Kick-off: robot vacuum cleaner for a consumer brand

The brand wants an entry-level robot vacuum cleaner for flats with mostly hard floors and a few short-pile rugs. Its buyers have pets and little patience. We develop it and have it built under contract, 200,000 a year. It is a cheap product, so cost decides wherever two answers both work.

What it must do:
- Run for two hours on a charge, at 14.4 V and an average of 17 W.
- Pass under furniture with 90 mm of room. The rigid body stays within 340 mm in any direction and the robot within 2.5 kg.
- Drive at 0.25 m/s or more, turn on the spot, and cross door strips 10 mm high.
- Reach dirt that lies 15 mm out from its side, along skirting boards.
- Give at least 800 Pa at a closed inlet, through a fine-dust filter.
- Hold 0.25 litre of dust. The owner empties it and changes the filter without tools.
- Stop at stairs. Notice a push of 5 N anywhere on its front half, and not mark furniture.

What it must fit:
- The brand's existing dock and adapter, 19 V and 0.6 A. The dock has two sprung contacts, 79 mm apart and 50 mm behind the parked robot's front edge, that work 7 to 11 mm above the floor. The adapter also has a 5.5 x 2.1 mm plug.
- The dock and the remote, which send 38 kHz infrared.

It works indoors, in dry dust and hair. It must pass IEC 60335-2-2, and its battery must be shippable under UN 38.3.

The maker is a plastics moulder with an appliance assembly line. It has no two-colour moulding machines. The line is staffed by people with a few days' training and electric screwdrivers, so nothing may depend on careful alignment by hand.

# The design

**Three things want the same 90 mm**

Two hours at 17 W is 34 Wh, or 2.36 Ah at 14.4 V. Four 18650 cells of 2,400 mAh would just cover it when new. I take 3,000 mAh, so that they still cover it when they have aged. The pack, two cells by two, measures 134.5 x 37.6 x 19.6 mm. I buy it with its protection board, because a pack that already has its transport test saves us one.

The body is round with its wheels on the middle line, so it can turn anywhere that it can drive. Laying the pack flat under the dust bin would be simplest, but the lid, at 77.6 mm, would rise by 19.6 to 97 mm, over the limit. So the pack stands on edge across the front. From front to rear come bumper and sensors, caster, battery, suction mouth, bin and fan. The bin sits between the wheels and lifts straight out under a lid. A drawer to the rear would have to pass the fan.

**Dirt to bin**

A roller brush would clean rugs better. It also winds up pet hair and needs a drive of its own. At 5 W, the run falls to 43.2 / 22 = 1.96 hours with new cells, and to 34.6 / 22 = 1.6 hours with aged ones. I leave it out and use a plain mouth, 72 x 21 mm, with a soft scraper behind it, 0.5 mm off the floor. Rugs will be cleaned less well; that is the price. It stays open until short-pile rugs have been tried and the brand has said whether the result will do.

Two side brushes feed the mouth. Their axes are 90 mm either side of the centre and their tips reach 83 mm. That gives 173 mm outward, 20 mm beyond the body. Inward they stop 7 mm short of the centre, and the mouth covers that gap. A 320-size motor with a 21:1 spur train gives 0.002 x 21 x 0.73 = 0.03 N m at 160 rpm. What the bristles and the shaft seal take of that is to be tested.

Air goes up a duct, past a hanging flap into the bin, through mesh and a pleated cartridge, and into the fan. The impeller is 56 mm across and turns at 14,000 rpm, so its tips run at 41 m/s. Half of ρu² is 0.5 x 1.2 x 41² = 1,000 Pa. If the open mouth takes 6 l/s at 500 Pa, that is 3 W of air, or 7.5 W of shaft at 40%. The motor's 6 mN m gives 8.8 W. Both bin ports meet 3 mm foam, squeezed to 2.2. The bin's walls lean 1.5 degrees, so it rubs on the foam only over the last 0.8 / tan 1.5° = 31 mm of its way in.

**Wheels that keep hold of the floor**

Fixed wheels are cheaper, but the belly is only 10 mm up, so a high strip or a rug's edge under it could take the weight off them and strand the robot. Each wheel therefore hangs on a sprung arm that lets it drop 15.6 mm. The 370-size motor sits on the arm's pivot, so its weight doesn't swing and its leads barely bend.

Three spur stages, 12:44, 12:44 and 12:48, make 53.8:1. The motor's 4,800 rpm becomes 89 rpm, or 0.30 m/s on a 65 mm tyre. Its 2.5 mN m becomes 0.10 N m after losses, with 0.3 N m at the peak. If a rug resists with a fifth of the weight, each wheel needs 2.1 N x 32.5 mm = 0.07 N m. Nylon and acetal alternate along this train, so no gear runs on its own material.

I estimate 7.5 N on each wheel and the rest on the caster. The tyre overhangs its bearings, so the outer sintered bush carries 7.5 x 23.5 / 13.6 = 13 N, or 0.4 MPa on 6 x 5 mm.

The spring needs care. It pulls 7.8 N at 22.6 mm above the pivot, 176 N mm. Rated thrust, 3 N at 42 mm, adds 126. The load holds the arm on its stop with 7.5 x 45 = 338 N mm, so the body stays down while it drives. Above about 0.125 N m it begins to rise, and near a stall it can trip the switch that senses a lifted wheel.

The arm is two ABS halves. Both gear pins stand in the inner half, so the gears are located before the cover goes on. An ABS carrier is screwed down over the arm, and the chassis closes its pivot slots from below. The tyre is a separate TPE ring, keyed onto an acetal hub, since we can't mould the two together.

**Feeling and seeing the edge**

The bumper covers the front half and moves 3 mm. It pushes two sprung levers, each of which breaks a light barrier. A peg at each end stands in a keeper that stops it only ahead and outward. A knock on one side thus turns the bumper about its far end and trips the near lever. A rubber strip stands 1 mm proud of everything else at the front but the brushes' bristles.

Three infrared sensors look down for stairs, and five look out through a dark window. One receiver under a conical lens hears dock and remote from all round; two more, looking ahead, steer onto the dock. Two nickel-plated brass pads, 79 mm apart, meet its contacts.

**What 200,000 a year does to the shapes**

At this volume a mould pays for nearly every plastic piece, and slides are what cost. The chassis and top shell are ABS with 3 mm walls. Most edges where the two halves of a mould shut on each other lean by about 3.5 degrees, so wheel openings and exhaust slots need no slides. The lid's hinge pins lie in cradles that are open below, for the same reason. The chassis keeps one slide, for switch and jack. The bumper needs side action for its window and six lifters over its screw bosses. Gaskets and rub strip are die-cut, charging pads and the bumper's return spring stamped, and the wheels' axles cold headed. Motors, pack, switches, latch, filter, connectors and screws are bought.

**Hands, wires and screws**

The main board lies over the battery with 22 sockets round its edges. Plugs that fit the same socket have the same pin-out, so a swapped plug does no electrical harm. The button and bumper leads have slack loops, and the battery's loop lets the pack out with its plug.

Pads, stair sensors, switch, jack and duct go into the chassis first. Then come wheel arms, carriers, brush drives, fan, levers and board, all from above. The top shell arrives complete with bin and lid. Three of its six screw bosses sit in slots that point to the middle, so the shells centre themselves whatever each has shrunk. The bumper follows, with its lower strips and then its rubber strip; after it come battery, hatch, scraper, caster and brushes from below. In service, the hatch has two screws, each brush has one, and the caster pulls out by hand.

**Against the brief**

- Two hours: to be tested. On paper it is 43.2 / 17 = 2.54 hours with new cells. Cells of 2,400 mAh would give 34.6 / 17 = 2.03 hours, which leaves almost no margin, and ageing would take it below two. The 3,000 mAh cells are dearer but no bigger, and still hold 34.6 Wh when a fifth is gone.
- Height and size: met, 80 mm over the lens, 305 wide and 302 long.
- Mass: met by estimate, 2.1 kg.
- Speed and turning: met, 0.30 m/s at the motor's rated speed.
- 10 mm strips: missed on paper, by 1 N at the caster, and my main worry. A wheel needs 7.5 N x 23.5 mm = 0.18 N m and a grip of about 1.0. That is within the motor's peak, but it lifts the body and may trip the wheel switch. The brush hubs hang to 4.5 mm and the caster's cup to 8, so they must ride up the strip. The cup lifts its 24 mm roller by only 2 mm. The strip's edge then meets the roller 11.3 mm ahead of its axle and 4 mm below, which takes a push of 5.6 N x 11.3 / 4 = 16 N, and the tyres give 15 N at that grip. A lower cup, tyres with more grip, and gentle slopes on hubs and cup that reach above the strip, have to be found by trial; the firmware heeds the switch only when that motor runs light.
- Skirting: met, 20 mm.
- 800 Pa: to be tested; I expect 1,000.
- Dust: to be tested. There is 121 x 77 x 30 mm = 0.28 litre of room below the filter, but the flap swings in it, and dust may hinder it before 0.25 litre is in.
- Emptying and filter without tools: met. A push frees the lid, the bin lifts out, its cover is held by a hook, and the filter's frame has a tab at each end.
- Stairs: to be tested going forward, missed going back. All three sensors are on the front half, so the robot is blind to an edge when it backs up. The firmware lets it back up only along the track that it has just driven, by the count of the wheel motors' encoders; that has to be tried at a stair.
- 5 N push: to be tested from ahead, where I estimate 2 to 3 N. Missed at the far sides, where a push square onto the bumper only presses it sideways against the far keeper and trips no lever. The keepers must give way sideways and the levers feel that too; the angles have to be worked out.
- Furniture marks: to be tested, but first the rubber strip must run further round. It ends 83 degrees from straight ahead, where it reaches 153.5 x sin 83° = 152.4 mm sideways; the hard lower strips reach 152.5, so they rub along a wall first.
- Dock and adapter: met on contact places, with the pads' faces at 8.6 mm, and on the plug. Homing and the remote are to be tested.
- Dry dust and hair: to be tested. Each brush shaft has a seal and each wheel a skirt part of the way round its bearing, but the caster's roller has neither.
- IEC 60335-2-2: to be tested. UN 38.3: to be shown by the pack's supplier.
- No careful alignment by hand: to be tested. Laying the rubber strip straight round the bumper is the doubtful step. It goes on after the lower strips, whose edge stands 1 mm out from the bumper and guides it.
- Cost: not costed.

I accept three more limits. The carriers bear the robot and its knocks, not a person, so nothing may be set on top. A child will stand on it anyway, so the shells must keep that load off the pack; their ribs have to be worked out and load-tested. The main switch cuts the pack, so the robot charges only with it on. There is no brake; the firmware stops the motors.

Four needs are still missed: backing up near stairs, the shells over the pack, the bumper's sides and the strip crossing. The first waits for its trial at a stair; the model that follows doesn't have what the other three need. It can't be released until all four are settled.

design.py (build123d, millimetres) builds the pieces and their assembly, and ends with product, the parts list, where each made piece names the folder of its shop programs. Its other words: bodies: what moves as one, the first standing still; joins: how the copies of a body hold; joints: a tree, each at 0 in the pose drawn; stops: copies that meet at the end of a range; couples: gears, screws, belts and cables; followers: pushed along until they touch; rolls: how it runs on the floor; springs: their two ends; cables: drawn only; order: each copy with the way it comes from, and how far; show: about six seconds of the product at work; along: threaded on before the wire is fixed; bends: pressed aside as the other moves; limbs: a latch, tab or flap that bends as part of its piece; yearly: how many are made in a year; spec: the ratings, loads, sizes and flows of such a product; drives: what moves each axis; tools: tool points with their payload. Part 1 of 4:

FILE: design.py
"""Smart-Tek AVA robot vacuum cleaner. It stands on its wheels with their arms loaded; +y is forward."""

from functools import cache
from math import acos, asin, atan2, cos, degrees, dist, hypot, pi, radians, sin, sqrt, tan

from build123d import *


# ---------------------------------------------------------------- sizes

WALL, THIN, DRAFT = 3, 2, 0.6  # shell wall, inner wall and least draft
SHUT_OFF, CORNER_R, SHELL_CORNER_R = 3.5, 0.9, 1.4  # lean of an opening's edges, where the mould's halves shut on each other; inside corners of the small mouldings and of the shells
PILOT_S, PILOT_L, PILOT_GRIP, CLEAR_S, CLEAR_L = 1.75, 2.3, 9.5, 2.5, 3.2  # holes for 2.2 and 2.9 thread-forming screws

# Body
REAR_R, FRONT_R, FLAT_R, RAMP = 148, 140, 119, 20  # rear half, wall behind the bumper, flat of the base, its ramp in degrees
BASE, LEDGE, SEAM, STEP, DECK, TOP = 10, 21, 42, 72.8, 71.5, 76  # heights above the floor
FLOOR = BASE + WALL
LEDGE_R, CROWN_R, SHOULDER = 145, 127, 8  # ledge over the bumper strips, raised top, edge radius
NOTCH, NOTCH_SLOPE = (139, -3), 0.38  # where the rear half steps in for the bumper
SHELL_SCREWS = [(57.5, -121), (135, -32), (68, 102)]
WELL_D, WELL_MOUTH, WELL_TOP, TOWER_D, TOWER_TOP = 9, 10.8, 39.5, 8.6, 50  # screw wells
SHELL_SEATS = [(way * x, y) for way, (x, y) in zip((-1, 1, -1), SHELL_SCREWS)]  # three towers locate the top shell; the others only bear
SHELL_SEAT, SHELL_CLEAR = (6.1, 0.4, 1.2), 3.6  # width, slip either way and depth of their slots; the screws' holes, ISO 273 coarse
SKID_Y, SKID_R, GATE_D, GATE_PIP = -92, 38, 14, 3.6
GROOVES = [(50, 37.5), (59, 39), (68, 41), (77, 44), (86, 47)]  # x of the outer end, length
GROOVE_W, GROOVE_R, GROOVE_LEAN, GROOVE_DEEP = 6, 129, 8, 4.5
LABEL, LABEL_Y, SERIAL, SERIAL_AT, FILM = (91, 36), -43, (40, 10), (-23, -69), 0.2
PAD, PAD_AT, PLINTH, PLINTH_Z = (15.5, 16), (39.5, 104), (23, 24), 9
PAD_T, PAD_TAB, PAD_FOLD = 0.4, 5, 2.5  # strip, width of the tabs, their folded ends
PANEL_BEARING, PANEL_R, PANEL_Z, SWITCH_X, JACK_X = -120, 142, 32.5, -9, 11  # switch and jack in the side wall
GUIDE_X, GUIDE_Z, GUIDES = 73, 17.5, (-34, -20, 2, 14)  # forks that hold the wires beside the bin's well
VENTS, VENT_W, VENT_Z = [16, 21, 26, 31, 36], 3, (36, 51)  # exhaust slots in the rear wall

# Mouth, hatch and battery
MOUTH_X, MOUTH_Y = 36, (44.5, 65.5)
FRAME_Y, FRAME_X, FRAME_Z, FRAME_SCREW_Y, FRAME_PITCH = (30, 56.8), (44, 52), (9.6, 12.6), 34, 25
FRAME_BEVEL = (1.5, 0.6)  # width and height
FRAME_GATE = (FRAME_PITCH / 2, FRAME_SCREW_Y - 1)  # on its hidden face, under a dimple in the chassis
SCRAPER = [(34, 44.5), (35.5, 49.5), (40.8, 59.2), (44.4, 58), (38.9, 48), (36.7, 41)]  # root of the blade, right half
SCRAPER_FLANGE = [(34, 44.5), (35.5, 49.5), (39.3, 56.4), (46.6, 56.4), (41.6, 46.8), (38.8, 38)]  # over the frame
SCRAPER_TIP = 0.5  # above the floor
HATCH_X, HATCH_Y, HATCH_T, HATCH_SCREW, HATCH_TAB_X = 68, (57, 84), 2, (47.5, 85.5), 59
BAY_X, BAY_Y, BAY_TOP = 68, (61.6, 82.7), 52.7  # battery bay
LIP_Y, LIP_Z, TONGUE_X, TONGUE_Z = 60.2, 14.8, 39, 17.5  # the hatch's lip and tongue, which shut the bay off from the mouth
PACK, PACK_Z, BATTERY_PAD = (134.5, 19.6, 37.6), 15, (30, 8, 4)  # four 18650 cells, two by two, with the protection strip in the valley between them, on foam
PACK_PLUG = (50, 64, 66.5, 74.5, 55.4)  # the pack's plug, which stands in a window of the bay's roof: x, y and top
COLLAR_TOP, THROAT_Y, DUCT_SCREW = 21, 57.5, (42, 44)  # seat of the duct

# Drive wheels
TYRE_R, TYRE_W, TYRE_X, RIM_R, RIBS, RIB_W, RIB_H = 32.5, 18, 116, 26, 42, 2.2, 2
SLOT_X, SLOT_Y, BARREL_SLOT_X, BARREL_SLOT_Y = (105.5, 126.5), (-31, 40), 87, (-15, 28)
BARREL_R, ARM_X, ARM_W, ARM_SEAM = 17.5, 88.2, 18, 8
PIVOT_Y, PIVOT_Z, ARM_R, ARM_WALL, ARM_SIDE, SLEEVE_R = 44, 42, 15.5, 2, 2.15, 14  # the arm swings about its motor
PINION, WHEEL_GEAR, AXLE_GEAR, MODULE, AXLE_MODULE, SHIFT, BACKLASH = 12, 44, 48, 0.5, 0.6, 0.3, 0.1  # teeth
STAGE = MODULE * (PINION + WHEEL_GEAR) / 2
ARM_L = 2 * STAGE + AXLE_MODULE * (PINION + AXLE_GEAR) / 2
ARM_SLOPE = degrees(asin((PIVOT_Z - TYRE_R) / ARM_L))
_edge = (PIVOT_Y - BARREL_SLOT_Y[1], PIVOT_Z - FLOOR)
DROP = round(degrees(atan2(_edge[1], _edge[0]) - asin(ARM_R / hypot(*_edge))) - ARM_SLOPE - 0.05, 1)  # the arm meets the edge of its opening
ARM_SCREWS = [(-9, 0), (34, 13), (34, -13)]
HORN_R, HORN_LEAN, HORN_T = 23, 11, 3  # spring horn and switch finger
BUSH = (6, 9, 5)  # bore, outside, length
AXLE = [(5.9, 1.4, 7), (6.6, 7, 15.2), (5.9, 15.2, 22), (5.2, 22, 33)]  # diameter, from, to
CURB, CARRIER_T, CARRIER_SCREWS = 24, 1.6, [(80.5, -10), (116.5, 47), (113, -42)]
WHEEL_BOX_X = 103.4  # the inboard side of the wheel's box, clear of the tyre with all the play of arm and axle
ANCHOR_Y, DROP_SWITCH_Z = -15, 63.1
MOTOR_R, MOTOR_PCD, SHAFT_L = 12.2, 17, 6  # 370 and 320 size cans
WHEEL_MOTOR_L, BRUSH_MOTOR_L, FAN_MOTOR = 30.8, 18.5, (28, 15)

# Side brushes
BRUSH, BRUSH_TURN = (90, 90), {-1: 60, 1: -8}
HUB_R, POCKET_R, BOSS_R, DISH_R, BRUSH_ARM_R, BRUSH_ARM_W, TIP_R, TIP_W = 12.5, 14, 19.5, 35, 27.5, 5.6, 83, 14
HUB_Z, BOSS_Z, DISH_Z, POCKET_Z, ARM_Z, DROOP = (4.5, 14.5), 11.5, 15, 17, 7.4, 9  # heights, and the tufts' angle
BRUSH_GEAR, SPINDLE_GEAR, CASE_Z, CASE_T = 36, 28, (25, 38.8), 1.5
CASE_SCREWS = [(79, 101.5), (100, 68.5)]

# Caster
CASTER_Y, CASTER_WELL_R, CUP_R, TRAIL, ROLLER_R, ROLLER_W = 109, 24.5, 23.6, 9, 12, 21
CASTER_ROOF, SOCKET_TOP, CUP_Z, STEM_D = 31, 44, (8, 24), 4
ROLLER_GAP, RING, RING_Z, EXIT_CONE = 1, (4.5, 0.4), 43.4, (20, 1.4)  # room over the roller; the stem's ring, outside and wire; the socket's cone that closes it, angle and depth
CASTER_SEAT_X, CASTER_LIP_X, CASTER_BITE = 14.2, 12.3, 0.06  # ends of the axle's seats, and of the short lips that stand so far over the axle

# Bumper and sensors
BUMPER_R, STRIP_R, STRIP_SCREW_R, STRIP_SCREWS, STRIP_PINS = 151.5, (143.5, 152.5), 149, (13.5, 50, 86.5), (25, 66)
BUMPER_T, STRIP_Z, BUMPER_TRAVEL, BUMPER_BOSS_Z, FLANGE_R = 2.5, (18, 20.7), 3, 27.5, 131
WINDOW_Z, WINDOW_ARC, RUB, RUB_ARC = (32, 41.5), 134, (4, 2), 166  # dark window, and the rubber strip, which stands 1 proud of the lower strips
RUB_Z = STRIP_Z[1] + 0.2
END_LAND, END_LEAN = 0.5, 3.1  # the mould parts across the bumper's ends, from this land at the foot to the inner edge at the shoulder
STRIP_NOTCH = (62, 14, 1.5)  # bearing, length and depth of the notch in the strip's inner edge
PEG_X, PEG_Y, KEEPER_T, KEEPER_Y = (143.2, 145.8), (-0.5, 1.5), 1.7, (-2.2, 3.4)  # the peg at each end of the bumper, and its keeper on the chassis
CLIFF_BEARINGS, CLIFF_R, CLIFF, BUMP_R = (0, 73.5, -73.5), 140.6, (27, 6.2), 145.5
CLIFF_Z, IR_BOARD, IR_PITCH = (17.5, 23, 29), (24, 7), 11  # face, seat and top of the housing; the board
EYE_BEARINGS, EYE_R, EYE_Z = (0, 27, -27, 59, -59), 131.7, 38.5  # infrared pairs behind the bumper
LEVER_AT, LEVER_Z, LEVER_BEARING, PUSH_AT = (55, 112), 49.6, 35, (83, 119.5)  # pivot, window in the wall, and the end of the bumper's rib
BARRIER_AT, LEVER_HOOK_X, LEVER_ANCHOR_Y = (35, 113.5), 44, 84
FLAG_GAP, FLAG_H = 1, 6  # the flag rests so far from the beam, and travels 2.1
LEVER_NOSE_W, LEVER_STOP = 3, 2  # with the bumper off, the lever's nose meets the front screw tower so many degrees past its rest
LEVER_EYE_T = 1.5  # the eye is thinner than the arm, so that the spring's loop goes round its web
LEAF_T, LEAF_H, LEAF_Y, LEAF_ROOT, LEAF_ANGLE, LEAF_R = 0.2, 5, 136.6, 8, 18, 2  # flat return spring
RECEIVER_Y, RECEIVER_Z, HEIGHT, MIRROR_R = 137.5, 72.2, 80, 3.1  # the all-round receiver, under a cone in its lens
RECEIVER, BEACON_BEARINGS, BEACON_R = (6.66, 1, 4.4, 3.6), (13, -13), 131  # flange and dome, across and high; two more look ahead for the dock
PLUG_WINDOW = (18, 130.8, 54)  # half width, rear edge and sill of the window through which the bumper's lead is plugged in

# Top, lid and boards
LID_R, LID_Z, LID_OPEN, LID_SCREW_Y, LID_BOSS_Z = 106, (74.8, 77.6), 100, -66, 69.5  # it opens past upright and stays there
HINGE, HINGE_X, HINGE_W, NECK_R, HINGE_FOOT, HUB_EYE = (-115, 70.2), 46, 4.4, (24, 35), 4.5, 2.5
HINGE_PIN, CRADLE_X = (2.5, 18), (2.5, 10.4)  # diameter and length; its two open cradles, from the arm's middle
HINGE_SCREW, HINGE_SCREW_AT, HINGE_SOLE = (2.2, 5, 8), (6.7, 3.2), HINGE[1] - HINGE_PIN[0] / 2  # thread, length and flange of the screws that shut the cradles
LATCH_Y, LATCH_Z, LATCH_DEEP, STRIKER_W = 39, DECK - 1, 5, 4.4
BUTTON_PLAY, BEEPER_AT = 0.4, (-43, 92)  # room over the key's flange; the sound holes
BUTTON, BUTTON_Y, BUTTON_BOARD, BUTTON_BOARD_Z, BUTTON_SCREW_X = (22, 10), 117, (44, 15), 66.5, 18
BOARD_X, BOARD_Y, BOARD_Z, BOARD_T, BOARD_SCREWS = 62, (49, 118), 56.5, 1.6, [(45, 54), LEVER_AT]
BOARD_R, IR_BOARD_R, BUTTON_BOARD_R, BUTTON_WIRES = 3, 1.5, 2, (9.5, 5.2)  # corner radii, and where the button board's lead is soldered

# Bin and fan
BAY_WELL_X, BIN_WELL_Y, BIN_X, BIN_DRAFT, BIN_GAP = 64.6, (-58, 27.5), 64, 1.5, 0.4
BIN_RIM, BIN_LEDGE, FILTER_Z, COVER_Z, BIN_T = 65, 44, (45.4, 55.4), (66.4, 68.2), (2.6, 1.6)
GATE_POCKET = (12, 0.7)  # a dimple in the chassis floor takes the vestige of the bin's gate
CORD_D, FILTER_GASKET_T, LUG_Z, LUG_OUT, LUG_W = 2, 2, 50, 1.3, 7  # both seals are squeezed to 1.4; the catch for the cover
HOOK_W, HOOK_T, BARB_W, HOOK_TAB, HOOK_BEND = 16, 1.5, 6, (13, 3.5), 5.5  # the cover's hook and its barb, width and flare of its finger tab, and the degrees that free it
COVER_HINGE, FORK_Y, FORK, KNUCKLE_R = (-66.8, 62.6), 22, (10, 5.2, 4.5), 2.4  # x and z of the pins; each fork's place, width, gap and reach beyond its pin
FORK_DEEP, KNUCKLE_RIB = 13, (26, 3.4)  # gussets under the forks; length and height of the rib behind each knuckle; both bear the open cover
FINGER_DISH, FINGER_DISH_Y, FINGER_DISH_DEEP = (26, 22), 24, 7  # under the handle's crown, either way
HEPA_L, FILTER_TAB_W, FILTER_TAB_TOP = 96, 24, 64.6
HEPA_RIB, HEPA_RIB_X, HEPA_RIB_Y, HEPA_PLAY = (1.4, 4.6), 38, 37.3, 0.3  # four ribs in the cover's skirt, over the cartridge's rim: their section, their place about its middle, and room for a tall cartridge
INLET, INLET_Z, OUTLET, OUTLET_Z, GASKET_T, GASKET_GAP = (70, 14), 32, (60, 6), 58.5, 3, 2.2
INLET_GASKET, OUTLET_GASKET, PORT_LEAD = [v + 6 for v in INLET], [v + 6 for v in OUTLET], 0.7  # the ports' edges are chamfered, to slip past the gaskets
HANDLE_R, HANDLE_AT, HANDLE_T, FLAP_Z, FLAP_L = (31, 39), (sum(BIN_WELL_Y) / 2, COVER_Z[1] + 2), 4, 41.6, 19
FAN_Y, IMPELLER_R, VANES, SCROLL_AT, SCROLL_R, SCROLL_Z, HOOD_TOP = -99, 28, 9, (3, 2.5), 34, (35.5, 50), 65.5
IMPELLER_Z, EYE_D = (39.5, 47.5), 26
FAN_MOUNTS, SCROLL_SCREWS = [(-41, 22), (44, 26), (-22, -33)], (15, 175, 262)  # about the fan's axis
MOUNT_THREAD, MOUNT_SHOULDER = (2.9, 8), 5.7


# ---------------------------------------------------------------- sketches and features

def slope(angle):
    return tan(radians(angle))


def toward(point, length, angle):
    return (point[0] + length * cos(radians(angle)), point[1] + length * sin(radians(angle)))


def bearing(r, angle):
    """The point at radius r, so many degrees to the right of straight ahead."""
    return (r * sin(radians(angle)), r * cos(radians(angle)))


def outline(*corners):
    """A sketch through corners (x, y), or (x, y, radius) where one is rounded."""
    points, ends = [Vector(*c[:2]) for c in corners], []
    for k, corner in enumerate(corners):
        at, r = points[k], corner[2] if len(corner) > 2 else 0
        back, on = (points[k - 1] - at).normalized(), (points[(k + 1) % len(points)] - at).normalized()
        half = acos(max(-1, min(1, back.dot(on)))) / 2
        ends.append((at + back * r / tan(half), at + (back + on).normalized() * r * (1 / sin(half) - 1), at + on * r / tan(half)) if r else (at, None, at))
    edges = []
    for k, (start, middle, end) in enumerate(ends):
        if middle is not None:
            edges.append(Edge.make_three_point_arc(start, middle, end))
        if (ends[(k + 1) % len(ends)][0] - end).length > 1e-5:
            edges.append(Edge.make_line(end, ends[(k + 1) % len(ends)][0]))
    face = Face(Wire(edges))
    return face if face.normal_at().Z > 0 else -face


def symmetric(*right):
    """A sketch from the corners of its right half."""
    return outline(*right, *[(-c[0], *c[1:]) for c in reversed(right)])


def rect(x0, x1, y0, y1, r=0):
    return outline((x0, y0, r), (x1, y0, r), (x1, y1, r), (x0, y1, r))


def centred(w, h, r=0, at=(0, 0)):
    return rect(at[0] - w / 2, at[0] + w / 2, at[1] - h / 2, at[1] + h / 2, r)


def slot(a, b, width):
    """A round-ended bar between two centres."""
    turn = degrees(atan2(b[1] - a[1], b[0] - a[0]))
    return Pos(*a) * Rot(0, 0, turn) * rect(-width / 2, dist(a, b) + width / 2, -width / 2, width / 2, width / 2)


def grown(sketch, by):
    return Face(sketch.outer_wire().offset_2d(by, kind=Kind.INTERSECTION))


def prism(sketch, z0, z1, draft=DRAFT):
    """The sketch, true to size at z0, extruded to z1 with its sides leaning in by the draft."""
    solid = Solid.extrude(Pos(0, 0, z0) * sketch, (0, 0, z1 - z0))
    sides = [face for face in solid.faces() if abs(face.normal_at().Z) < 0.5]
    return solid.draft(sides, Plane((0, 0, z0), z_dir=(0, 0, z1 - z0)), draft) if draft else solid


def post(at, d, z0, z1, draft=DRAFT):
    """A round boss or hole, d across at z0, that narrows toward z1."""
    plane = Plane((*at, z0), x_dir=(1, 0, 0), z_dir=(0, 0, z1 - z0))
    return Solid.make_cone(d / 2, d / 2 - abs(z1 - z0) * slope(draft), abs(z1 - z0), plane) if draft else Solid.make_cylinder(d / 2, abs(z1 - z0), plane)


def edges_at(solid, z):
    return [edge for edge in solid.edges() if all(abs((edge @ t).Z - z) < 1e-4 for t in (0, 0.5, 1))]


def rounded(solid, z, r=CORNER_R):
    """The solid with the edges of its end at z rounded; as a cutter, it leaves a fillet round a pocket's floor."""
    return solid.fillet(r, edges_at(solid, z))


def rooted(sketch, z0, z1, r=CORNER_R, draft=DRAFT):
    """A prism that stands on a wall at z0, with a fillet round its root."""
    solid = prism(sketch, z0, z1, draft).fuse(prism(grown(sketch, r + 0.1), z0, z0 + (0.5 if z1 < z0 else -0.5), 0)).solid()
    foot = Pos(0, 0, z0) * sketch
    return solid.fillet(r, [edge for edge in edges_at(solid, z0) if foot.distance_to(edge @ 0.5) < 1e-3])


def hole(at, d, z0, z1):
    return post(at, d, z0, z1, 0)


def seat(at, d, z0, z1, lead=0.3, land=2.9):
    """A bore from its mouth at z0, with a lead-in chamfer; it has draft down to a plain land at its end."""
    way, taper = 1 if z1 > z0 else -1, max(0, abs(z1 - z0) - lead - land)
    r = d / 2 + taper * slope(0.8)
    return turned((0, z0), (r + lead, z0), (r, z0 + way * lead), *([(d / 2, z1 - way * land)] if taper else []), (d / 2, z1), (0, z1), at=at)


def pilot(at, d, z0, z1):
    """A hole for a thread-forming screw: plain where the thread grips, and drafted beyond."""
    way, r, rest = 1 if z1 > z0 else -1, d / 2, max(0, abs(z1 - z0) - PILOT_GRIP)
    return turned((0, z0), (r + 0.3, z0), (r, z0 + way * 0.3), *([(r, z1 - way * rest)] if rest else []), (r - rest * slope(DRAFT), z1), (0, z1), at=at)


def turned(*corners, at=(0, 0), arc=360):
    """A profile of (radius, z) revolved about an upright axis; a part turn lies evenly about +y."""
    start = Rot(0, 0, 90 - arc / 2 if arc < 360 else 90)
    return Pos(*at) * start * Solid.revolve(Plane.XZ * outline(*corners), arc, Axis.Z)


def across(sketch, x0, x1, draft=0):
    """A side view in (y, z) extruded along x."""
    return Plane.YZ * prism(sketch, x0, x1, draft)


def along(sketch, y0, y1, draft=0):
    """A front view in (x, z) extruded along y."""
    return Plane.XZ * prism(sketch, -y0, -y1, draft)


def rod(y, z, d, x0, x1):
    return Plane.YZ * hole((y, z), d, x0, x1)


def both(*solids):
    return [*solids, *(s.mirror(Plane.YZ) for s in solids)]


def around(bearings, *solids):
    return [Rot(0, 0, -angle) * s for angle in bearings for s in solids]


def join(*solids):
    add(list(solids))


def cut(*solids):
    add(list(solids), mode=Mode.SUBTRACT)


def keep(solid):
    add(solid, mode=Mode.INTERSECT)


def handed(part, side, about=Plane.YZ):
    """The right-hand piece, or its mirror image for the left."""
    with BuildPart() as piece:
        add(part)
        if side < 0:
            mirror(about=about, mode=Mode.REPLACE)
    return piece.part


def keyhole(y, z, d, mouth, x0, x1, bite=0.16):
    """A seat for a pin along x, which snaps in through a throat, narrower by the bite on each side, that opens to the height mouth."""
    throat, way = d / 2 - bite, 1 if mouth > z else -1
    return rod(y, z, d, x0, x1) + across(outline((y - throat, z), (y + throat, z), (y + throat, z + way * d / 2), (y + d * 0.65, mouth), (y - d * 0.65, mouth), (y - throat, z + way * d / 2)), x0, x1)


def teeth(module, count, shift):
    """An involute spur gear at 20 degrees, with a tooth on +x."""
    pitch, pressure = module * count / 2, radians(20)
    base, tip, root = pitch * cos(pressure), pitch + module * (1 + shift), pitch + module * (shift - 1.25)
    half = (module * (pi / 2 + 2 * shift * tan(pressure)) - BACKLASH / 2) / (2 * pitch) + tan(pressure) - pressure
    start = base if base - root > 0.3 * module else root
    flank = lambda r: degrees(half - tan(acos(min(1, base / r))) + acos(min(1, base / r)))
    edges = []
    for k in range(count):
        at = lambda r, way, n=k: toward((0, 0), r, 360 * n / count + way * flank(r))
        edges += [Edge.make_three_point_arc(*(at(r, way) for r in (start, (start + tip) / 2, tip))) for way in (-1, 1)]
        edges += [Edge.make_line(at(tip, -1), at(tip, 1)), Edge.make_line(at(root, 1), at(root, -1, k + 1))]
        if start > root:
            edges += [Edge.make_line(at(root, way), at(start, way)) for way in (-1, 1)]
    face = Face(Wire.combine(edges)[0])
    return face if face.normal_at().Z > 0 else -face


def meshed(turn, count, other, direction):
    """The angle of a gear of other teeth that lies in that direction from one of count teeth and meshes with it."""
    return direction + 180 + 180 / other - (turn - direction) * count / other


# ---------------------------------------------------------------- chassis

def rear_half(inset=0, ahead=0):
    """All that lies behind the step where the bumper ends."""
    edge = lambda x: (x, NOTCH[1] - NOTCH_SLOPE * (x - NOTCH[0]) - inset + ahead)
    return symmetric(edge(118), edge(170), (170, -170))


def dish(lift):
    """The hollow in the base round a side brush."""
    return turned((0, 0), (DISH_R + 7, 0), (DISH_R + 7, BASE - 0.3 + lift), (DISH_R, BASE + 0.25 + lift, 15), (BOSS_R + 3.5, DISH_Z + lift, 12), (0, DISH_Z + lift), at=BRUSH)


def ramped(lift):
    """All that lies above the flat base and its ramp."""
    return turned((0, BASE + lift), (FLAT_R, BASE + lift, 40), (160, BASE + lift + (160 - FLAT_R) * slope(RAMP)), (160, 60), (0, 60))


def underside(inset):
    """All that lies above the base with its rear skid, front apron and brush hollows."""
    z = BASE + inset
    with BuildPart() as form:
        join(ramped(inset))
        join(post((0, SKID_Y), 2 * SKID_R - 1.6 * inset, z, z + 8, -12))
        apron = across(outline((90, z), (PAD_AT[1] + 13, z), (150, z + 11), (150, 40), (90, 40)), -70, 70)
        join(apron & prism(symmetric((51.5 - inset, 90), (51.5 - inset, 117), (63 - inset, 149)), BASE - 1, 30, -8))
        nose = across(outline((100, z), (124, z, 12), (150, z + 8.5), (150, 40), (100, 40)), -40, 40)
        join(nose & prism(symmetric((28 - inset, 100), (22.5 - inset, 149)), BASE - 1, 30, -8))
        cut(*both(dish(inset)))
    return form.part


def chassis_plan(inset):
    """The rear half, the wall behind the bumper and the three bays for the cliff sensors."""
    thin = inset / 2
    with BuildSketch() as plan:
        Circle(REAR_R - inset)
        add(rear_half(inset), mode=Mode.INTERSECT)
        Circle(FRONT_R - inset)
        add(around(CLIFF_BEARINGS, symmetric((12.8 - thin / 2, BUMP_R - thin), (24.5 - 2 * thin, BUMP_R - 12))))
    return plan.face()


def hatch_plan(gap):
    x, (y0, y1), (sx, sy) = HATCH_X + gap, (HATCH_Y[0] - gap, HATCH_Y[1] + gap), HATCH_SCREW
    return symmetric((x, y0, 3), (x, y1), (sx + 6 + gap, y1, 1), (sx + 4 + gap, sy + 4.8 + gap, 4.5), (sx - 4 - gap, sy + 4.8 + gap, 4.5), (sx - 6 - gap, y1, 1), (14 + gap, y1), (14 + gap, y1 + 6))


def hatch_level(lift):
    """All that lies below the base round the hatch, lifted."""
    return prism(rect(-75, 75, 50, 95), 0.5, BASE + lift, 0).fuse(*both(dish(lift)))


def frame_plan(gap):
    return symmetric((FRAME_X[0] + gap, FRAME_Y[0] - gap, 6), (FRAME_X[1] + gap, FRAME_Y[1] + gap))


def cliff_plan(w, h):
    return symmetric((w / 2 - 0.4, -h / 2), (w / 2, 0.4 - h / 2), (w / 2, h / 2 - 2.5), (w / 2 - 2.5, h / 2))


def carrier_plans(inset, r=3):
    """The wheel's box and the arm's box, at the curb."""
    wheel = rect(WHEEL_BOX_X + inset, SLOT_X[1] + 1.7 - inset, -36.5 + inset, SLOT_Y[1] + 1.8 - inset, r - inset)
    arm = rect(ARM_X - 2.3 + inset, ARM_X + ARM_W + 4.4 - inset, -21.5 + inset, PIVOT_Y + ARM_R + 2.6 - inset, r - inset)
    return wheel, arm


CHEEKS = [(SLEEVE_R + 0.15, ARM_X - 2.3, CURB), (2.1, ARM_X + ARM_W + 4.4 - CARRIER_T, 37)]  # radius of each pivot bearing, x of its cheek, knee of its slot's rear edge


def pivot_slot(r, knee):
    """Side view of the slot under a pivot bearing. It widens downward; below the knee, its rear edge has only the least draft, to spare the wheel's box."""
    foot, half = CURB - 1, lambda z: r + (PIVOT_Z - z) * slope(SHUT_OFF)
    rear = PIVOT_Y - half(knee)
    return outline((PIVOT_Y - r, PIVOT_Z), (PIVOT_Y + r, PIVOT_Z), (PIVOT_Y + half(foot), foot), (rear - (knee - foot) * slope(DRAFT), foot), (rear, knee))


def panel_openings():
    """The recess in the side wall, and the cut-outs for the switch and the jack; they face +y."""
    return [along(centred(42, 17, 2, (0, PANEL_Z)), PANEL_R, REAR_R + 6, -2),
            along(centred(13.6, 8.8, 0.3, (SWITCH_X, PANEL_Z)), PANEL_R - 2, PANEL_R), Plane.XZ * hole((JACK_X, PANEL_Z), 8.1, -PANEL_R, 2 - PANEL_R)]


def grooves(width, deep):
    """The five grooves at the right rear of the base, or their backing inside."""
    ends = [((x, -sqrt(GROOVE_R**2 - x * x)), length) for x, length in GROOVES]
    return [prism(slot(*(toward(end, s, 90 + GROOVE_LEAN) for s in (GROOVE_W / 2, length - GROOVE_W / 2)), width), BASE - 1, BASE + deep, 1.5) for end, length in ends]


def well_mouth(at):
    """The bevel round a screw well in the ramp."""
    r = hypot(*at)
    cone = post((0, 0), WELL_MOUTH + 2, -1, 2, 45)
    return Rot(0, 0, degrees(atan2(at[1], at[0]))) * Pos(r, 0, BASE + (r - FLAT_R) * slope(RAMP)) * Rot(0, -RAMP, 0) * cone


def keeper_plan():
    """It stops the bumper's peg ahead and outward only. So the far end takes a knock from the side and is the pivot, and the near end goes back."""
    x, stop = PEG_X[1] + 0.25, PEG_Y[1] + 0.02
    return outline((FRONT_R - 1, stop), (x, stop), (x, KEEPER_Y[0]), (x + KEEPER_T, KEEPER_Y[0]), (x + KEEPER_T, KEEPER_Y[1]), (FRONT_R - 1, KEEPER_Y[1]))


def wheel_opening():
    return outline((SLOT_X[0], SLOT_Y[0]), (SLOT_X[1], SLOT_Y[0]), (SLOT_X[1], SLOT_Y[1]), (SLOT_X[0], SLOT_Y[1]), (SLOT_X[0], BARREL_SLOT_Y[1], 1),
                   (BARREL_SLOT_X, BARREL_SLOT_Y[1], 1.5), (BARREL_SLOT_X, BARREL_SLOT_Y[0], 1.5), (SLOT_X[0], BARREL_SLOT_Y[0], 1))


def wheel_throats():
    """The wheel openings above the level of the floor."""
    return both(prism(wheel_opening(), FLOOR, 19, SHUT_OFF))


def shell_seat(at):
    """A slot for one of the top shell's bosses. It points to the middle, so that the shells centre on each other whatever each has shrunk."""
    wide, slip, deep = SHELL_SEAT
    ends = [toward(at, way * slip, degrees(atan2(at[1], at[0]))) for way in (-1, 1)]
    return prism(slot(*ends, wide), TOWER_TOP, TOWER_TOP + deep + 0.1, -8)


def battery_bay():
    """It has a fillet along both sides of its roof."""
    bay = prism(rect(-BAY_X, BAY_X, *BAY_Y), BASE - 1, BAY_TOP)
    return bay.fillet(SHELL_CORNER_R, [edge for edge in edges_at(bay, BAY_TOP) if edge.length > BAY_X])


def chassis_room():
    """The inside of the chassis, less everything that stands in it."""
    low, (bay0, bay1) = BASE - 1, BAY_Y
    with BuildPart() as room:
        join(prism(chassis_plan(WALL), LEDGE, low), prism(chassis_plan(WALL), LEDGE, SEAM, -DRAFT))
        keep(underside(WALL).fuse(*both(post(BRUSH, 2 * BOSS_R - 2.4, BOSS_Z + 2.2, LEDGE, -20) & post((0, 0), 2 * (FRONT_R - WALL) - 3, low, LEDGE, -1))))
        for r in (FRONT_R - WALL, REAR_R - WALL):  # a fillet where the ramp meets the wall
            z = FLOOR + (r - FLAT_R) * slope(RAMP)
            fillet([edge for edge in room.edges() if edge.length > 90 and abs((edge @ 0.5).Z - z) < 0.05], SHELL_CORNER_R)
        join(hole((0, 0), 320, SEAM, TOP))
        # battery bay, caster well and socket, suction collar, and the backing of hatch and mouth frame
        cut(hatch_level(HATCH_T + 2.2) & prism(rect(-HATCH_X - 2.2, HATCH_X + 2.2, HATCH_Y[0] + 0.6, HATCH_Y[1] + 2.2, 3), low, 25))
        cut(prism(symmetric((BAY_X + 0.3, bay0 - 2), (BAY_X + 1.8, bay0 - 0.5), (BAY_X + 1.8, bay1 + 0.5), (BAY_X + 0.3, bay1 + 2)), low, BAY_TOP + 1.6), post((0, CASTER_Y), 2 * CASTER_WELL_R + 4.4, low, CASTER_ROOF + 2.2, 1),
            prism(rect(-MOUTH_X - 2, MOUTH_X + 2, MOUTH_Y[0] - 2, bay0 - 0.5, 2), low, COLLAR_TOP), prism(frame_plan(2), low, FRAME_Z[1] + 2.8), post((0, CASTER_Y), 8.6, SOCKET_TOP, CASTER_ROOF, -DRAFT))
        cut(*[post((x, FRAME_SCREW_Y), 5, 20, low, -1) for x in (-FRAME_PITCH, 0, FRAME_PITCH)], *both(post(HATCH_SCREW, 5.4, 22, low, -1), post(DUCT_SCREW, 5, COLLAR_TOP, low, -1)),
            *both(post(HATCH_SCREW, 14, BASE + HATCH_T + 3.4, low, -1)))
        cut(*both(*grooves(GROOVE_W + 4.4, GROOVE_DEEP + 2)))
        # towers for the shell screws, plinths and posts for the brush drives
        cut(*both(*[s for at in SHELL_SCREWS for s in (post(at, WELL_D + 3.8, low, SEAM - 0.2), post(at, TOWER_D, TOWER_TOP + SHELL_SEAT[2], SEAM - 1, -1))], post(BRUSH, 2 * POCKET_R + 4, low, POCKET_Z + 2.4)))
        cut(*both(prism(slot(SHELL_SCREWS[1], [1.06 * v for v in SHELL_SCREWS[1]], 8.6), low, SEAM - 0.2, 0.8)))  # the middle towers merge with the wall
        cut(*both(*[post(at, 4.6, CASE_Z[1] - 2.4, low, -DRAFT) for at in CASE_SCREWS]))
        # curbs, saddles and bosses for the wheel modules
        curb = prism(carrier_plans(0)[0], CURB, low, -DRAFT) + prism(carrier_plans(0)[1], CURB, low, -DRAFT)
        curb = curb.cut(*[prism(plan, CURB, low - 1) for plan in carrier_plans(CARRIER_T)])
        saddles = [(prism(rect(x - 0.2, x + CARRIER_T - 0.1, 0, 2 * PIVOT_Y), CURB - 1, PIVOT_Z - r * 0.45) & across(pivot_slot(r - 0.2, knee), x - 2, x + 4)) - rod(PIVOT_Y, PIVOT_Z, 2 * r, x - 2, x + 4) for r, x, knee in CHEEKS]
        cut(*both(curb, *[s.solid() for s in saddles], *[post(at, 6.2, CURB, low, -DRAFT) for at in CARRIER_SCREWS]))
        # posts for the main board, with shoulders for the bumper levers, and anchors for their springs
        ribs = [prism(Pos(*LEVER_AT) * Rot(0, 0, -26) * centred(*size), LEVER_Z - 6.8, low, -DRAFT) for size in ((8.4, 1.2), (1.2, 8.4), (4.6, 4.6))]
        anchor = prism(rect(LEVER_HOOK_X - 0.8, LEVER_HOOK_X + 0.8, bay1 + 1, LEVER_ANCHOR_Y + 4), LEVER_Z + 2, low, -DRAFT)
        cut(*both(prism(centred(4.2, 4.2, 0, BOARD_SCREWS[0]), BOARD_Z, low, -DRAFT), post(LEVER_AT, 4.2, BOARD_Z, LEVER_Z - 7, -DRAFT), *ribs, anchor))
        # seats for the cliff sensors, slotted posts for the infrared boards, and blinkers for the two dock receivers
        cut(*around(CLIFF_BEARINGS, prism(rect(-16, 16, CLIFF_R - 4.6, BUMP_R + 1), CLIFF_Z[1], low, -DRAFT)))
        cut(*around(EYE_BEARINGS, *both(prism(rect(IR_BOARD[0] / 2 - 1, IR_BOARD[0] / 2 + 1.6, EYE_R - 1.2, EYE_R + BOARD_T + 1.2), SEAM, low, -DRAFT))))
        cut(*around(BEACON_BEARINGS, *both(prism(rect(RECEIVER[2] / 2 + 0.2, RECEIVER[0] / 2 + 1.2, BEACON_R - 1.3, FRONT_R - 1), SEAM, low, -DRAFT))))
        # fan posts, the wall under the fan's mouth, the backing of the switch panel, and floor ribs
        cut(*[post((x, y + FAN_Y), 6.4, SCROLL_Z[0] - 2, low, -DRAFT) for x, y in FAN_MOUNTS])
        cut(prism(rect(-40, 40, BIN_WELL_Y[0] - 0.9, BIN_WELL_Y[0] + 0.3), SCROLL_Z[1] - 1, low, -DRAFT) & prism(rect(-35, 35, -70, -50), SCROLL_Z[1] - 1, low, -SHUT_OFF))
        cut(*around([PANEL_BEARING], prism(rect(-23, 23, PANEL_R - 1.6, REAR_R + 1), SEAM, low, -DRAFT)))
        cut(*around((118, 140, 162, -140, -162), prism(rect(-0.6, 0.6, 118, REAR_R), SEAM - 14, low, -DRAFT)))
        cut(*both(prism(rect(CASTER_WELL_R + 1, PAD_AT[0] + 13, PAD_AT[1] - 0.7, PAD_AT[1] + 0.7), LEDGE + 6, low, -DRAFT), prism(rect(MOUTH_X + 1, ARM_X - 1.5, 35.3, 36.7), LEDGE - 1, low, -DRAFT)))
        cut(*both(*[prism(centred(1.4, 3, 0, (GUIDE_X + way * 1.6, y)), GUIDE_Z + 6, low, -DRAFT) for y in GUIDES for way in (-1, 1)]))
    return room.part


@cache
def make_chassis():
    low, plan, room = BASE - 1, chassis_plan(0), chassis_room()
    with BuildPart() as chassis:
        join(prism(plan, LEDGE, low))
        keep(underside(0))
        join(prism(plan, LEDGE, BOARD_Z + 1))
        # brush bosses, plinths for the charging pads, and the ledge that keeps the bumper from lifting, with a keeper at each end
        boss = turned((0, BOSS_Z), (BOSS_R - 0.6, BOSS_Z), (BOSS_R + 0.3, BOSS_Z + 0.6), (BOSS_R + 2.6, DISH_Z + 1), (BOSS_R + 2.6, DISH_Z + 4), (0, DISH_Z + 4), at=BRUSH) & post((0, 0), 2 * FRONT_R - 0.6, LEDGE, low)
        join(*both(boss, post(BRUSH, 2 * POCKET_R + 3, BOSS_Z, LEDGE, -1), prism(centred(*PLINTH, 2.5, PAD_AT), PLINTH_Z, BASE + 2, -4)))
        ledge = turned((FRONT_R - 1, LEDGE), (LEDGE_R, LEDGE), (LEDGE_R - 0.1, LEDGE + 2), (FRONT_R - 1, LEDGE + 2), arc=178)
        join(ledge.cut(*both(*[hole(toward(bearing(STRIP_SCREW_R, a), 1.5, -90), 12, LEDGE - 1, LEDGE + 3) for a in STRIP_SCREWS])), *both(prism(keeper_plan(), LEDGE, LEDGE + 5)))
        cut(room)
        join(post((0, 0), GATE_PIP, BASE + 0.5, PLINTH_Z, 1))
        # wheel openings, brush pockets, screw wells and the caster's well
        cut(*wheel_throats(), *both(prism(wheel_opening(), FLOOR, low, -1)))
        cut(*both(rounded(post(BRUSH, 2 * POCKET_R, BOSS_Z - 1, POCKET_Z, 1), POCKET_Z, SHELL_CORNER_R), hole(BRUSH, 12.4, POCKET_Z, POCKET_Z + 3)))
        cut(*both(*[s for at in SHELL_SCREWS for s in (post(at, WELL_D, low, WELL_TOP), hole(at, SHELL_CLEAR, WELL_TOP, TOWER_TOP))], *[well_mouth(at) for at in SHELL_SCREWS[:2]]))
        cut(*map(shell_seat, SHELL_SEATS), *[hole((-x, y), WELL_D + 1, TOWER_TOP, TOWER_TOP + 2) for x, y in SHELL_SEATS])
        cut(turned((0, low), (CASTER_WELL_R + 1.3, low), (CASTER_WELL_R, BASE + 1), (CASTER_WELL_R - 0.35, CASTER_ROOF - 1.5), (CASTER_WELL_R - 2, CASTER_ROOF), (0, CASTER_ROOF), at=(0, CASTER_Y)), seat((0, CASTER_Y), STEM_D + 0.2, CASTER_ROOF, SOCKET_TOP - EXIT_CONE[1], 0.6))
        cut(post((0, CASTER_Y), STEM_D + 0.2, SOCKET_TOP - EXIT_CONE[1], SOCKET_TOP + 1, -EXIT_CONE[0]))
        # hatch recess, battery bay with the window for its plug, suction mouth and the recesses for frame and scraper
        cut(hatch_level(HATCH_T + 0.15) & prism(hatch_plan(0.25), low, 25, 0), battery_bay(), prism(rect(PACK_PLUG[0] - 2, BAY_X + 4, PACK_PLUG[2] - 1.2, PACK_PLUG[3] + 1.2, 2), BAY_TOP - 1, BAY_TOP + 3, 0))
        cut(*both(prism(rect(HATCH_TAB_X - 4.4, HATCH_TAB_X + 4.4, HATCH_Y[0] - 0.25, BAY_Y[0] + 0.5), low, 16, 1), post(HATCH_SCREW, 8.4, low, BASE + HATCH_T + 1.2, 2), hole(HATCH_SCREW, PILOT_S, BASE, 20.5)))
        throat = across(outline((40, low), (BAY_Y[0] + 1, low), (BAY_Y[0] + 1, LIP_Z + 1.4), (BAY_Y[0] - 0.3, LIP_Z + 0.1), (LIP_Y, LIP_Z + 0.1), (THROAT_Y, COLLAR_TOP - 1), (THROAT_Y, COLLAR_TOP + 1), (40, COLLAR_TOP + 1)), -40, 40)
        cut(throat & prism(symmetric((SCRAPER[0][0], MOUTH_Y[0], 1), (MOUTH_X, 52), (MOUTH_X, 70)), low, COLLAR_TOP + 2, 2), prism(frame_plan(0.2), low, FRAME_Z[1], 0),
            prism(grown(symmetric(*SCRAPER_FLANGE[-3:]), 0.2), low, FRAME_Z[1] + 0.8, 0), *both(prism(rect(38.5, 45, 55, 59.6), low, FRAME_Z[1] + 0.1, 0)))
        cut(*[hole((x, FRAME_SCREW_Y), PILOT_S, BASE, 18.8) for x in (-FRAME_PITCH, 0, FRAME_PITCH)], post(FRAME_GATE, 5, FRAME_Z[1], FRAME_Z[1] + GATE_POCKET[1], 30))
        # cliff windows, slots and notches for the infrared boards and dock receivers, exhaust slots, switch panel
        cut(*around(CLIFF_BEARINGS, prism(Pos(0, CLIFF_R) * cliff_plan(*CLIFF), CLIFF_Z[1], low)))
        cut(*around(EYE_BEARINGS, prism(rect(-IR_BOARD[0] / 2 - 0.15, IR_BOARD[0] / 2 + 0.15, EYE_R, EYE_R + BOARD_T + 0.2), EYE_Z - IR_BOARD[1] / 2, SEAM + 1, 0),
                    *both(prism(rect(IR_PITCH / 2 - 3, IR_PITCH / 2 + 3, EYE_R + 3, BUMP_R + 1), EYE_Z - 3.5, SEAM + 1, -3))))
        cut(*around(BEACON_BEARINGS, along(rect(-RECEIVER[0] / 2 - 0.04, RECEIVER[0] / 2 + 0.04, EYE_Z - RECEIVER[0] / 2, SEAM + 5, RECEIVER[0] / 2 - 0.2), BEACON_R, BEACON_R + RECEIVER[1] + 0.1),
                    prism(rect(0.2 - RECEIVER[2] / 2, RECEIVER[2] / 2 - 0.2, FRONT_R - WALL - 0.5, FRONT_R + 1), EYE_Z - 3, SEAM + 1, -1)))
        cut(*[prism(rect(x - VENT_W / 2, x + VENT_W / 2, -REAR_R - 1, -138), VENT_Z[0], SEAM + 1, -1) for x in VENTS], *around([PANEL_BEARING], *panel_openings()))
        # pilot holes
        cut(*both(*[pilot(at, PILOT_L, CURB, FLOOR + 2) for at in CARRIER_SCREWS], *[pilot(at, PILOT_S, CASE_Z[1] - 2.4, CASE_Z[0] + 2) for at in CASE_SCREWS],
                  *[pilot(at, PILOT_S, BOARD_Z, BOARD_Z - 7) for at in BOARD_SCREWS], pilot(DUCT_SCREW, PILOT_S, COLLAR_TOP, 14)),
            *[pilot((x, y + FAN_Y), PILOT_L, SCROLL_Z[0] - 2, 24) for x, y in FAN_MOUNTS])
        cut(*both(prism(rect(LEVER_HOOK_X - 2, LEVER_HOOK_X + 2, LEVER_ANCHOR_Y + 1, LEVER_ANCHOR_Y + 2.4), LEVER_Z - 0.6, LEVER_Z + 3, -3)))
        # rear grooves, label recess, gate mark, the dimple under the bin and the slots for the pads' tabs
        cut(post((0, BIN_MID), GATE_POCKET[0], FLOOR, FLOOR - GATE_POCKET[1], 70))
        cut(*both(*grooves(GROOVE_W, GROOVE_DEEP)), prism(centred(LABEL[0] + 1, LABEL[1] + 1, 2, (0, LABEL_Y)), low, BASE + FILM, 0), turned((2.4, low), (GATE_D / 2, low), (GATE_D / 2, BASE + 0.4), (2.4, BASE + 0.4)))
        cut(*both(*[prism(centred(PAD_TAB + 0.4, 1, 0, (PAD_AT[0], PAD_AT[1] + way * (PAD[1] / 2 + 0.5))), low, FLOOR + 2, 0) for way in (-1, 1)]))
    return chassis.part


def hatch_mouth():
    """The front of the suction mouth, which slopes up into the throat."""
    return prism(rect(-MOUTH_X - 0.5, MOUTH_X + 0.5, HATCH_Y[0] - 16, MOUTH_Y[1], 7), BASE - 0.01, LIP_Z + 0.2, 43)


def make_battery_hatch():
    (y0, y1), top = HATCH_Y, BASE + HATCH_T
    with BuildPart() as hatch:
        join(prism(hatch_plan(0), BASE, 25, 0) & hatch_level(HATCH_T))
        cut(*both(dish(0)))
        # the mouth's front lip, which shuts on the bay's wall, a tongue that laps that joint, screw seats, finger rib, and the tabs that hook over the chassis floor
        lip = outline((LIP_Y, top - 0.5), (MOUTH_Y[1] + 1.4, top - 0.5), (MOUTH_Y[1] + 1.4, top), (BAY_Y[0] + 1.6, LIP_Z), (LIP_Y + 0.1, LIP_Z))
        join(across(lip, 0.4 - MOUTH_X, MOUTH_X - 0.4), prism(rect(-TONGUE_X, TONGUE_X, BAY_Y[0] + 0.2, BAY_Y[0] + 1.8), top - 0.5, TONGUE_Z), *both(post(HATCH_SCREW, 7.8, top - 0.5, top + 1.2, 2)))
        for y, z, r in ((BAY_Y[0] + 0.2, LIP_Z, 0.7), (BAY_Y[0] + 1.8, LIP_Z, 1.5), (MOUTH_Y[1] + 1.4, top, 1.5)):
            fillet(hatch.edges().sort_by_distance((0, y, z))[0], r)
        join(across(outline((74.5, BASE + 0.5), (74.5, BASE), (76.5, BASE - 1.4, 1), (80.5, BASE - 1.4, 1), (82, BASE), (82, BASE + 0.5)), -1.7, 1.7))
        join(*both(across(outline((y0 + 2.2, top - 0.5), (y0 + 2, FLOOR + 1.6, 1), (y0 - 2, FLOOR + 1.6), (y0 - 2, FLOOR + 0.6), (y0, FLOOR + 0.1), (y0, top - 0.5)), HATCH_TAB_X - 4, HATCH_TAB_X + 4)))
        cut(hatch_mouth(), post((0, CASTER_Y), 2 * CASTER_WELL_R + 1.6, BASE - 2, top + 1, 0))
        cut(*both(prism(outline((35, y0 - 1), (47.6, y0 - 1), (44.6, y0 + 2.8, 1), (39.6, y0 + 2.8, 1)), BASE - 1, top + 1, 0)))
        cut(*both(post(HATCH_SCREW, 5, BASE - 1, BASE + 1.8, 2), hole(HATCH_SCREW, CLEAR_S, BASE, top + 2)))
    return hatch.part


def make_mouth_frame():
    with BuildPart() as frame:
        join(prism(frame_plan(0), FRAME_Z[0] + FRAME_BEVEL[1], FRAME_Z[1], 0), prism(frame_plan(0), FRAME_Z[0] + FRAME_BEVEL[1], FRAME_Z[0], degrees(atan2(*FRAME_BEVEL))))
        cut(prism(grown(symmetric(*SCRAPER[3:]), 0.05), FRAME_Z[0] - 1, FRAME_Z[1] + 1, 0))
        with Locations(Plane.XY.offset(FRAME_Z[0]).reverse()), GridLocations(FRAME_PITCH, 0, 3, 1), Locations((0, -FRAME_SCREW_Y)):
            CounterBoreHole(CLEAR_S / 2, 2.4, 1.8)
    return frame.part


def make_scraper():
    with BuildPart() as scraper:
        join(prism(symmetric(*SCRAPER), FRAME_Z[1], SCRAPER_TIP, 6.5), prism(symmetric(*SCRAPER_FLANGE), FRAME_Z[1], FRAME_Z[1] + 1, 0))
    return scraper.part


PAD_RISE = FLOOR - PLINTH_Z  # the tabs pass through the floor

def make_charging_pad(folded=True):
    """The pad's top lies on z = 0. Its two tabs are pushed through the floor and folded outward."""
    y, t = PAD[1] / 2, PAD_T
    if folded:
        tip = [(y + 2 * t, PAD_RISE, t), (y + 2 * t + PAD_FOLD, PAD_RISE), (y + 2 * t + PAD_FOLD, PAD_RISE + t), (y + t, PAD_RISE + t, 2 * t)]
    else:
        high = PAD_RISE + PAD_FOLD - 2 * t + 1.5 * t * pi / 2
        tip = [(y + 2 * t, high), (y + t, high)]
    with BuildPart() as pad:
        with BuildSketch():
            RectangleRounded(*PAD, 1.5)
        extrude(amount=-t)
        tab = across(outline((y - 1, -t), (y + 2 * t, -t, 2 * t), *tip, (y + t, 0, t), (y - 1, 0)), -PAD_TAB / 2, PAD_TAB / 2)
        join(tab, tab.mirror(Plane.XZ))
    return pad.part


def make_sheet(size, r, t, window=None):
    """A label, pad or gasket, cut from sheet."""
    with BuildPart() as sheet:
        with BuildSketch():
            RectangleRounded(*size, r)
            if window:
                RectangleRounded(*window, 1, mode=Mode.SUBTRACT)
        extrude(amount=t)
    return sheet.part


def make_rating_label():
    return make_sheet(LABEL, 1.5, FILM)


def make_serial_label():
    return make_sheet(SERIAL, 1.5, FILM)


def make_battery_pad():
    return make_sheet(BATTERY_PAD[:2], 1, BATTERY_PAD[2])


# ---------------------------------------------------------------- wheel modules: x runs from the pivot to the axle, z outward

GEAR_PINS = (STAGE, 2 * STAGE)
FIRST_Z, SECOND_Z, AXLE_GEAR_Z = (2.7, 5.7, 10), (6.2, 9.6, 15.3), (10.2, 15.2)  # faces of the gears
BUSH_Z, PINION_Z = (1.8, 15.4), (2.4, SHAFT_L)
HORN_TURN = -90 - HORN_LEAN - ARM_SLOPE


def arm_plan(inset):
    with BuildSketch() as plan:
        add(slot((0, 0), (ARM_L - 4, 0), 2 * (ARM_R - inset)))
        with Locations((ARM_L, 0)):
            Circle(BARREL_R - inset)
    return plan.face()


def arm_room(z0, z1, draft):
    """The room for the gears in one half, with a fillet round its floor at z1."""
    return [rounded(s, z1) for s in (prism(slot((0, 0), (ARM_L - 4, 0), 2 * (ARM_R - ARM_SIDE)), z0, z1, draft), post((ARM_L, 0), 2 * (BARREL_R - ARM_SIDE), z0, z1, draft))]


def horn_plan(length):
    return slot(toward((0, 0), ARM_R - 1, HORN_TURN), toward((0, 0), length, HORN_TURN), 5)


def horn_tooth(length, z):
    """The room between a horn's face at z and the seam; it widens toward the seam."""
    return prism(horn_plan(length), z, ARM_SEAM, -SHUT_OFF)


def horn_root(length, z):
    """A low gusset from the horn to the seam."""
    return horn_tooth(length, z) & post((0, 0), 2 * ARM_R + 0.4, ARM_SEAM, z, -SHUT_OFF)


def make_arm_case(side):
    """The inner half: it carries both gear pins, and the motor, in a sleeve that is the arm's inner pivot."""
    axle = (ARM_L, 0)
    with BuildPart() as case:
        join(prism(arm_plan(0), ARM_SEAM, 0, 1.2), prism(arm_plan(1.12), ARM_SEAM, ARM_SEAM + 1.2, 2), horn_root(HORN_R, HORN_T))
        cut(*arm_room(ARM_SEAM + 1.2, ARM_WALL, 1.2))
        join(post((0, 0), 2 * SLEEVE_R + 0.1, 0, -3, 1.5), prism(horn_plan(HORN_R), HORN_T, 0, 1), post(axle, BUSH[1] + 3, 1, BUSH_Z[0] + BUSH[2], 1),
             post((GEAR_PINS[0], 0), 4.4, 1, FIRST_Z[0] - 0.2, 1), post((GEAR_PINS[1], 0), 4.4, 1, SECOND_Z[0] - 0.2, 1), *[post(at, 4.6, ARM_SEAM, 1, -DRAFT) for at in ARM_SCREWS])
        cut(post((0, 0), 2 * MOTOR_R + 0.2, 0, -3, -1), hole((0, 0), 6.5, 0, ARM_WALL), *[hole((0, way * MOTOR_PCD / 2), CLEAR_L, 0, ARM_WALL) for way in (-1, 1)],
            seat(axle, BUSH[1] - 0.09, BUSH_Z[0] + BUSH[2], BUSH_Z[0], land=2.4), post(axle, BUSH[0] + 0.8, BUSH_Z[0], 1, 5),
            seat((GEAR_PINS[0], 0), 1.98, FIRST_Z[0] - 0.2, 0.85, 0.2), seat((GEAR_PINS[1], 0), 1.98, SECOND_Z[0] - 0.2, 0.85),
            *[seat(at, PILOT_S - 0.05, ARM_SEAM, 1.2) for at in ARM_SCREWS], hole(toward((0, 0), HORN_R, HORN_TURN), 2, 0, HORN_T))
        cut(*[hole(at, 5.2, ARM_SEAM, ARM_SEAM + 2) for at in ARM_SCREWS])
    return handed(case.part, side, Plane.XZ)


def make_arm_cover(side):
    """The outer half, with the pivot pin's boss, the finger for the drop switch, and a skirt that runs into the wheel."""
    axle, lid = (ARM_L, 0), ARM_W - ARM_WALL
    with BuildPart() as cover:
        join(prism(arm_plan(0), ARM_SEAM, ARM_W, 0.8), horn_root(HORN_R - 1, ARM_W - HORN_T))
        cut(*arm_room(ARM_SEAM, lid, 0.8), prism(arm_plan(1.05), ARM_SEAM, ARM_SEAM + 1.4, 2))
        skirt = Rot(0, 0, -90) * turned((BARREL_R - 2.6, ARM_W - 1), (BARREL_R - 0.15, ARM_W - 1), (BARREL_R - 0.25, ARM_W + 6), (BARREL_R - 1.5, ARM_W + 6), (BARREL_R - 1.6, ARM_W, CORNER_R), (BARREL_R - 2.6, ARM_W), arc=230)
        skirt = skirt & prism(outline((-7, -20), (20, -20), (20, 20), (-7, 20)), ARM_W - 1, ARM_W + 7, 3)
        join(Pos(*axle) * skirt, prism(horn_plan(HORN_R - 1), ARM_W - HORN_T, ARM_W, 0), post(axle, BUSH[1] + 3.4, lid, ARM_W + 3.6, 1), post(axle, BUSH[1] + 3, lid, BUSH_Z[1], 1),
             post((0, 0), 7.6, lid, ARM_W + 2.2, 1), post((0, 0), 7.6, lid, 12, 1), post((GEAR_PINS[0], 0), 4.6, lid, FIRST_Z[2] + 0.2, 1), post((GEAR_PINS[1], 0), 4.4, lid, SECOND_Z[2] + 0.2, 1),
             *[post(at, 4.6, ARM_SEAM, lid + 1, -DRAFT) for at in ARM_SCREWS])
        cut(seat(axle, BUSH[1] - 0.09, BUSH_Z[1], BUSH_Z[1] + BUSH[2]), hole(axle, BUSH[0] + 0.6, lid, ARM_W + 4), seat((0, 0), 3.95, ARM_W + 2.2, 13.2),
            seat((GEAR_PINS[0], 0), 2.1, FIRST_Z[2] + 0.2, ARM_W - 0.85, 0.6), seat((GEAR_PINS[1], 0), 2.1, SECOND_Z[2] + 0.2, ARM_W - 0.85, 0.5), *[post(at, CLEAR_S + 0.15, ARM_SEAM, ARM_W, 0.8) for at in ARM_SCREWS])
    return handed(cover.part, side, Plane.XZ)


def make_pinion():
    with BuildPart() as pinion:
        extrude(teeth(MODULE, PINION, SHIFT), PINION_Z[1] - PINION_Z[0])
        cut(seat((0, 0), 1.94, 0, SHAFT_L, 0.2, SHAFT_L))
    return pinion.part


def compound_gear(count, module, faces, pin):
    """A wheel on z = 0 with a pinion above it; it runs on a steel pin, and its bore has a lead-in at each end."""
    with BuildPart() as gear:
        extrude(teeth(MODULE, count, -SHIFT), faces[1] - faces[0])
        extrude(Pos(0, 0, faces[1] - faces[0]) * teeth(module, PINION, SHIFT), faces[2] - faces[1])
        cut(turned((5, 0), (MODULE * count / 2 - 2.2, 0), (MODULE * count / 2 - 2.4, 1), (5.2, 1)), *[seat((0, 0), pin + 0.15, end, faces[1] - faces[0], 0.3, faces[2]) for end in (0, faces[2] - faces[0])])
    return gear.part


def make_first_gear():
    return compound_gear(WHEEL_GEAR, MODULE, FIRST_Z, 2)


def make_second_gear():
    return compound_gear(WHEEL_GEAR, AXLE_MODULE, SECOND_Z, 2)


def make_axle_gear():
    wide, (d, start, _) = AXLE_GEAR_Z[1] - AXLE_GEAR_Z[0], AXLE[1]
    with BuildPart() as gear:
        extrude(teeth(AXLE_MODULE, AXLE_GEAR, -SHIFT), wide)
        join(post((0, 0), 11, 0, start - AXLE_GEAR_Z[0], 1))
        cut(turned((5.5, wide), (11.6, wide), (11.4, 2.2), (5.7, 2.2)), seat((0, 0), d - 0.08, wide, -wide, land=2 * wide))
    return gear.part


def axle_profile():
    """Two journals, and knurled seats for the gear and the wheel."""
    (d0, z0, z1), (d1, _, z2), (_, _, z3), (d3, _, z4) = AXLE
    return [(0, z0), (d0 / 2 - 0.3, z0), (d0 / 2, z0 + 0.3), (d0 / 2, z1), (d1 / 2, z1 + 0.6), (d1 / 2, z2 - 0.6), (d0 / 2, z2), (d0 / 2, z3 - 0.7), (d3 / 2, z3), (d3 / 2, z4 - 0.5), (d3 / 2 - 0.3, z4), (0, z4)]


def make_axle():
    with BuildPart() as axle:
        revolve(Plane.XZ * outline(*axle_profile()), Axis.Z)
    return axle.part


def make_bush():
    """Its lead-in chamfers end in a flat, which spares the punches a feather edge."""
    bore, outside, length = BUSH[0] / 2, BUSH[1] / 2, BUSH[2]
    end = [(bore, 0), (outside - 0.5, 0), (outside - 0.15, 0.3), (outside, 0.3)]
    with BuildPart() as bush:
        with BuildSketch(Plane.XZ):
            add(outline(*end, *[(r, length - z) for r, z in reversed(end)]))
        revolve(axis=Axis.Z)
    return bush.part


TYRE_MID = TYRE_X - ARM_X


def tyre_keys(gap):
    """Six ribs on the rim that turn the tyre."""
    return around(range(0, 360, 60), prism(rect(-1 - gap, 1 + gap, RIM_R - 1.4, RIM_R + 1.2 + gap), TYRE_W / 2, -TYRE_W / 2 + 3 - gap, 1))


def make_wheel_hub():
    half, (d, start, end) = TYRE_W / 2, AXLE[3]
    web = half - 2.2
    with BuildPart() as hub:
        join(post((0, 0), 2 * RIM_R, half, -half), *tyre_keys(0))
        cut(rounded(post((0, 0), 2 * RIM_R - 3.6, -half, web), web))
        join(post((0, 0), 9.4, half - 1, start - TYRE_MID, 1), *around(range(30, 390, 60), rooted(rect(-0.7, 0.7, 4, RIM_R - 1.5), web, -1, 0.7, 1)))
        cut(seat((0, 0), d - 0.08, start - TYRE_MID, end - TYRE_MID, land=7.8), post((0, 0), 3.6, 0, half - 2, 1))
    return hub.part
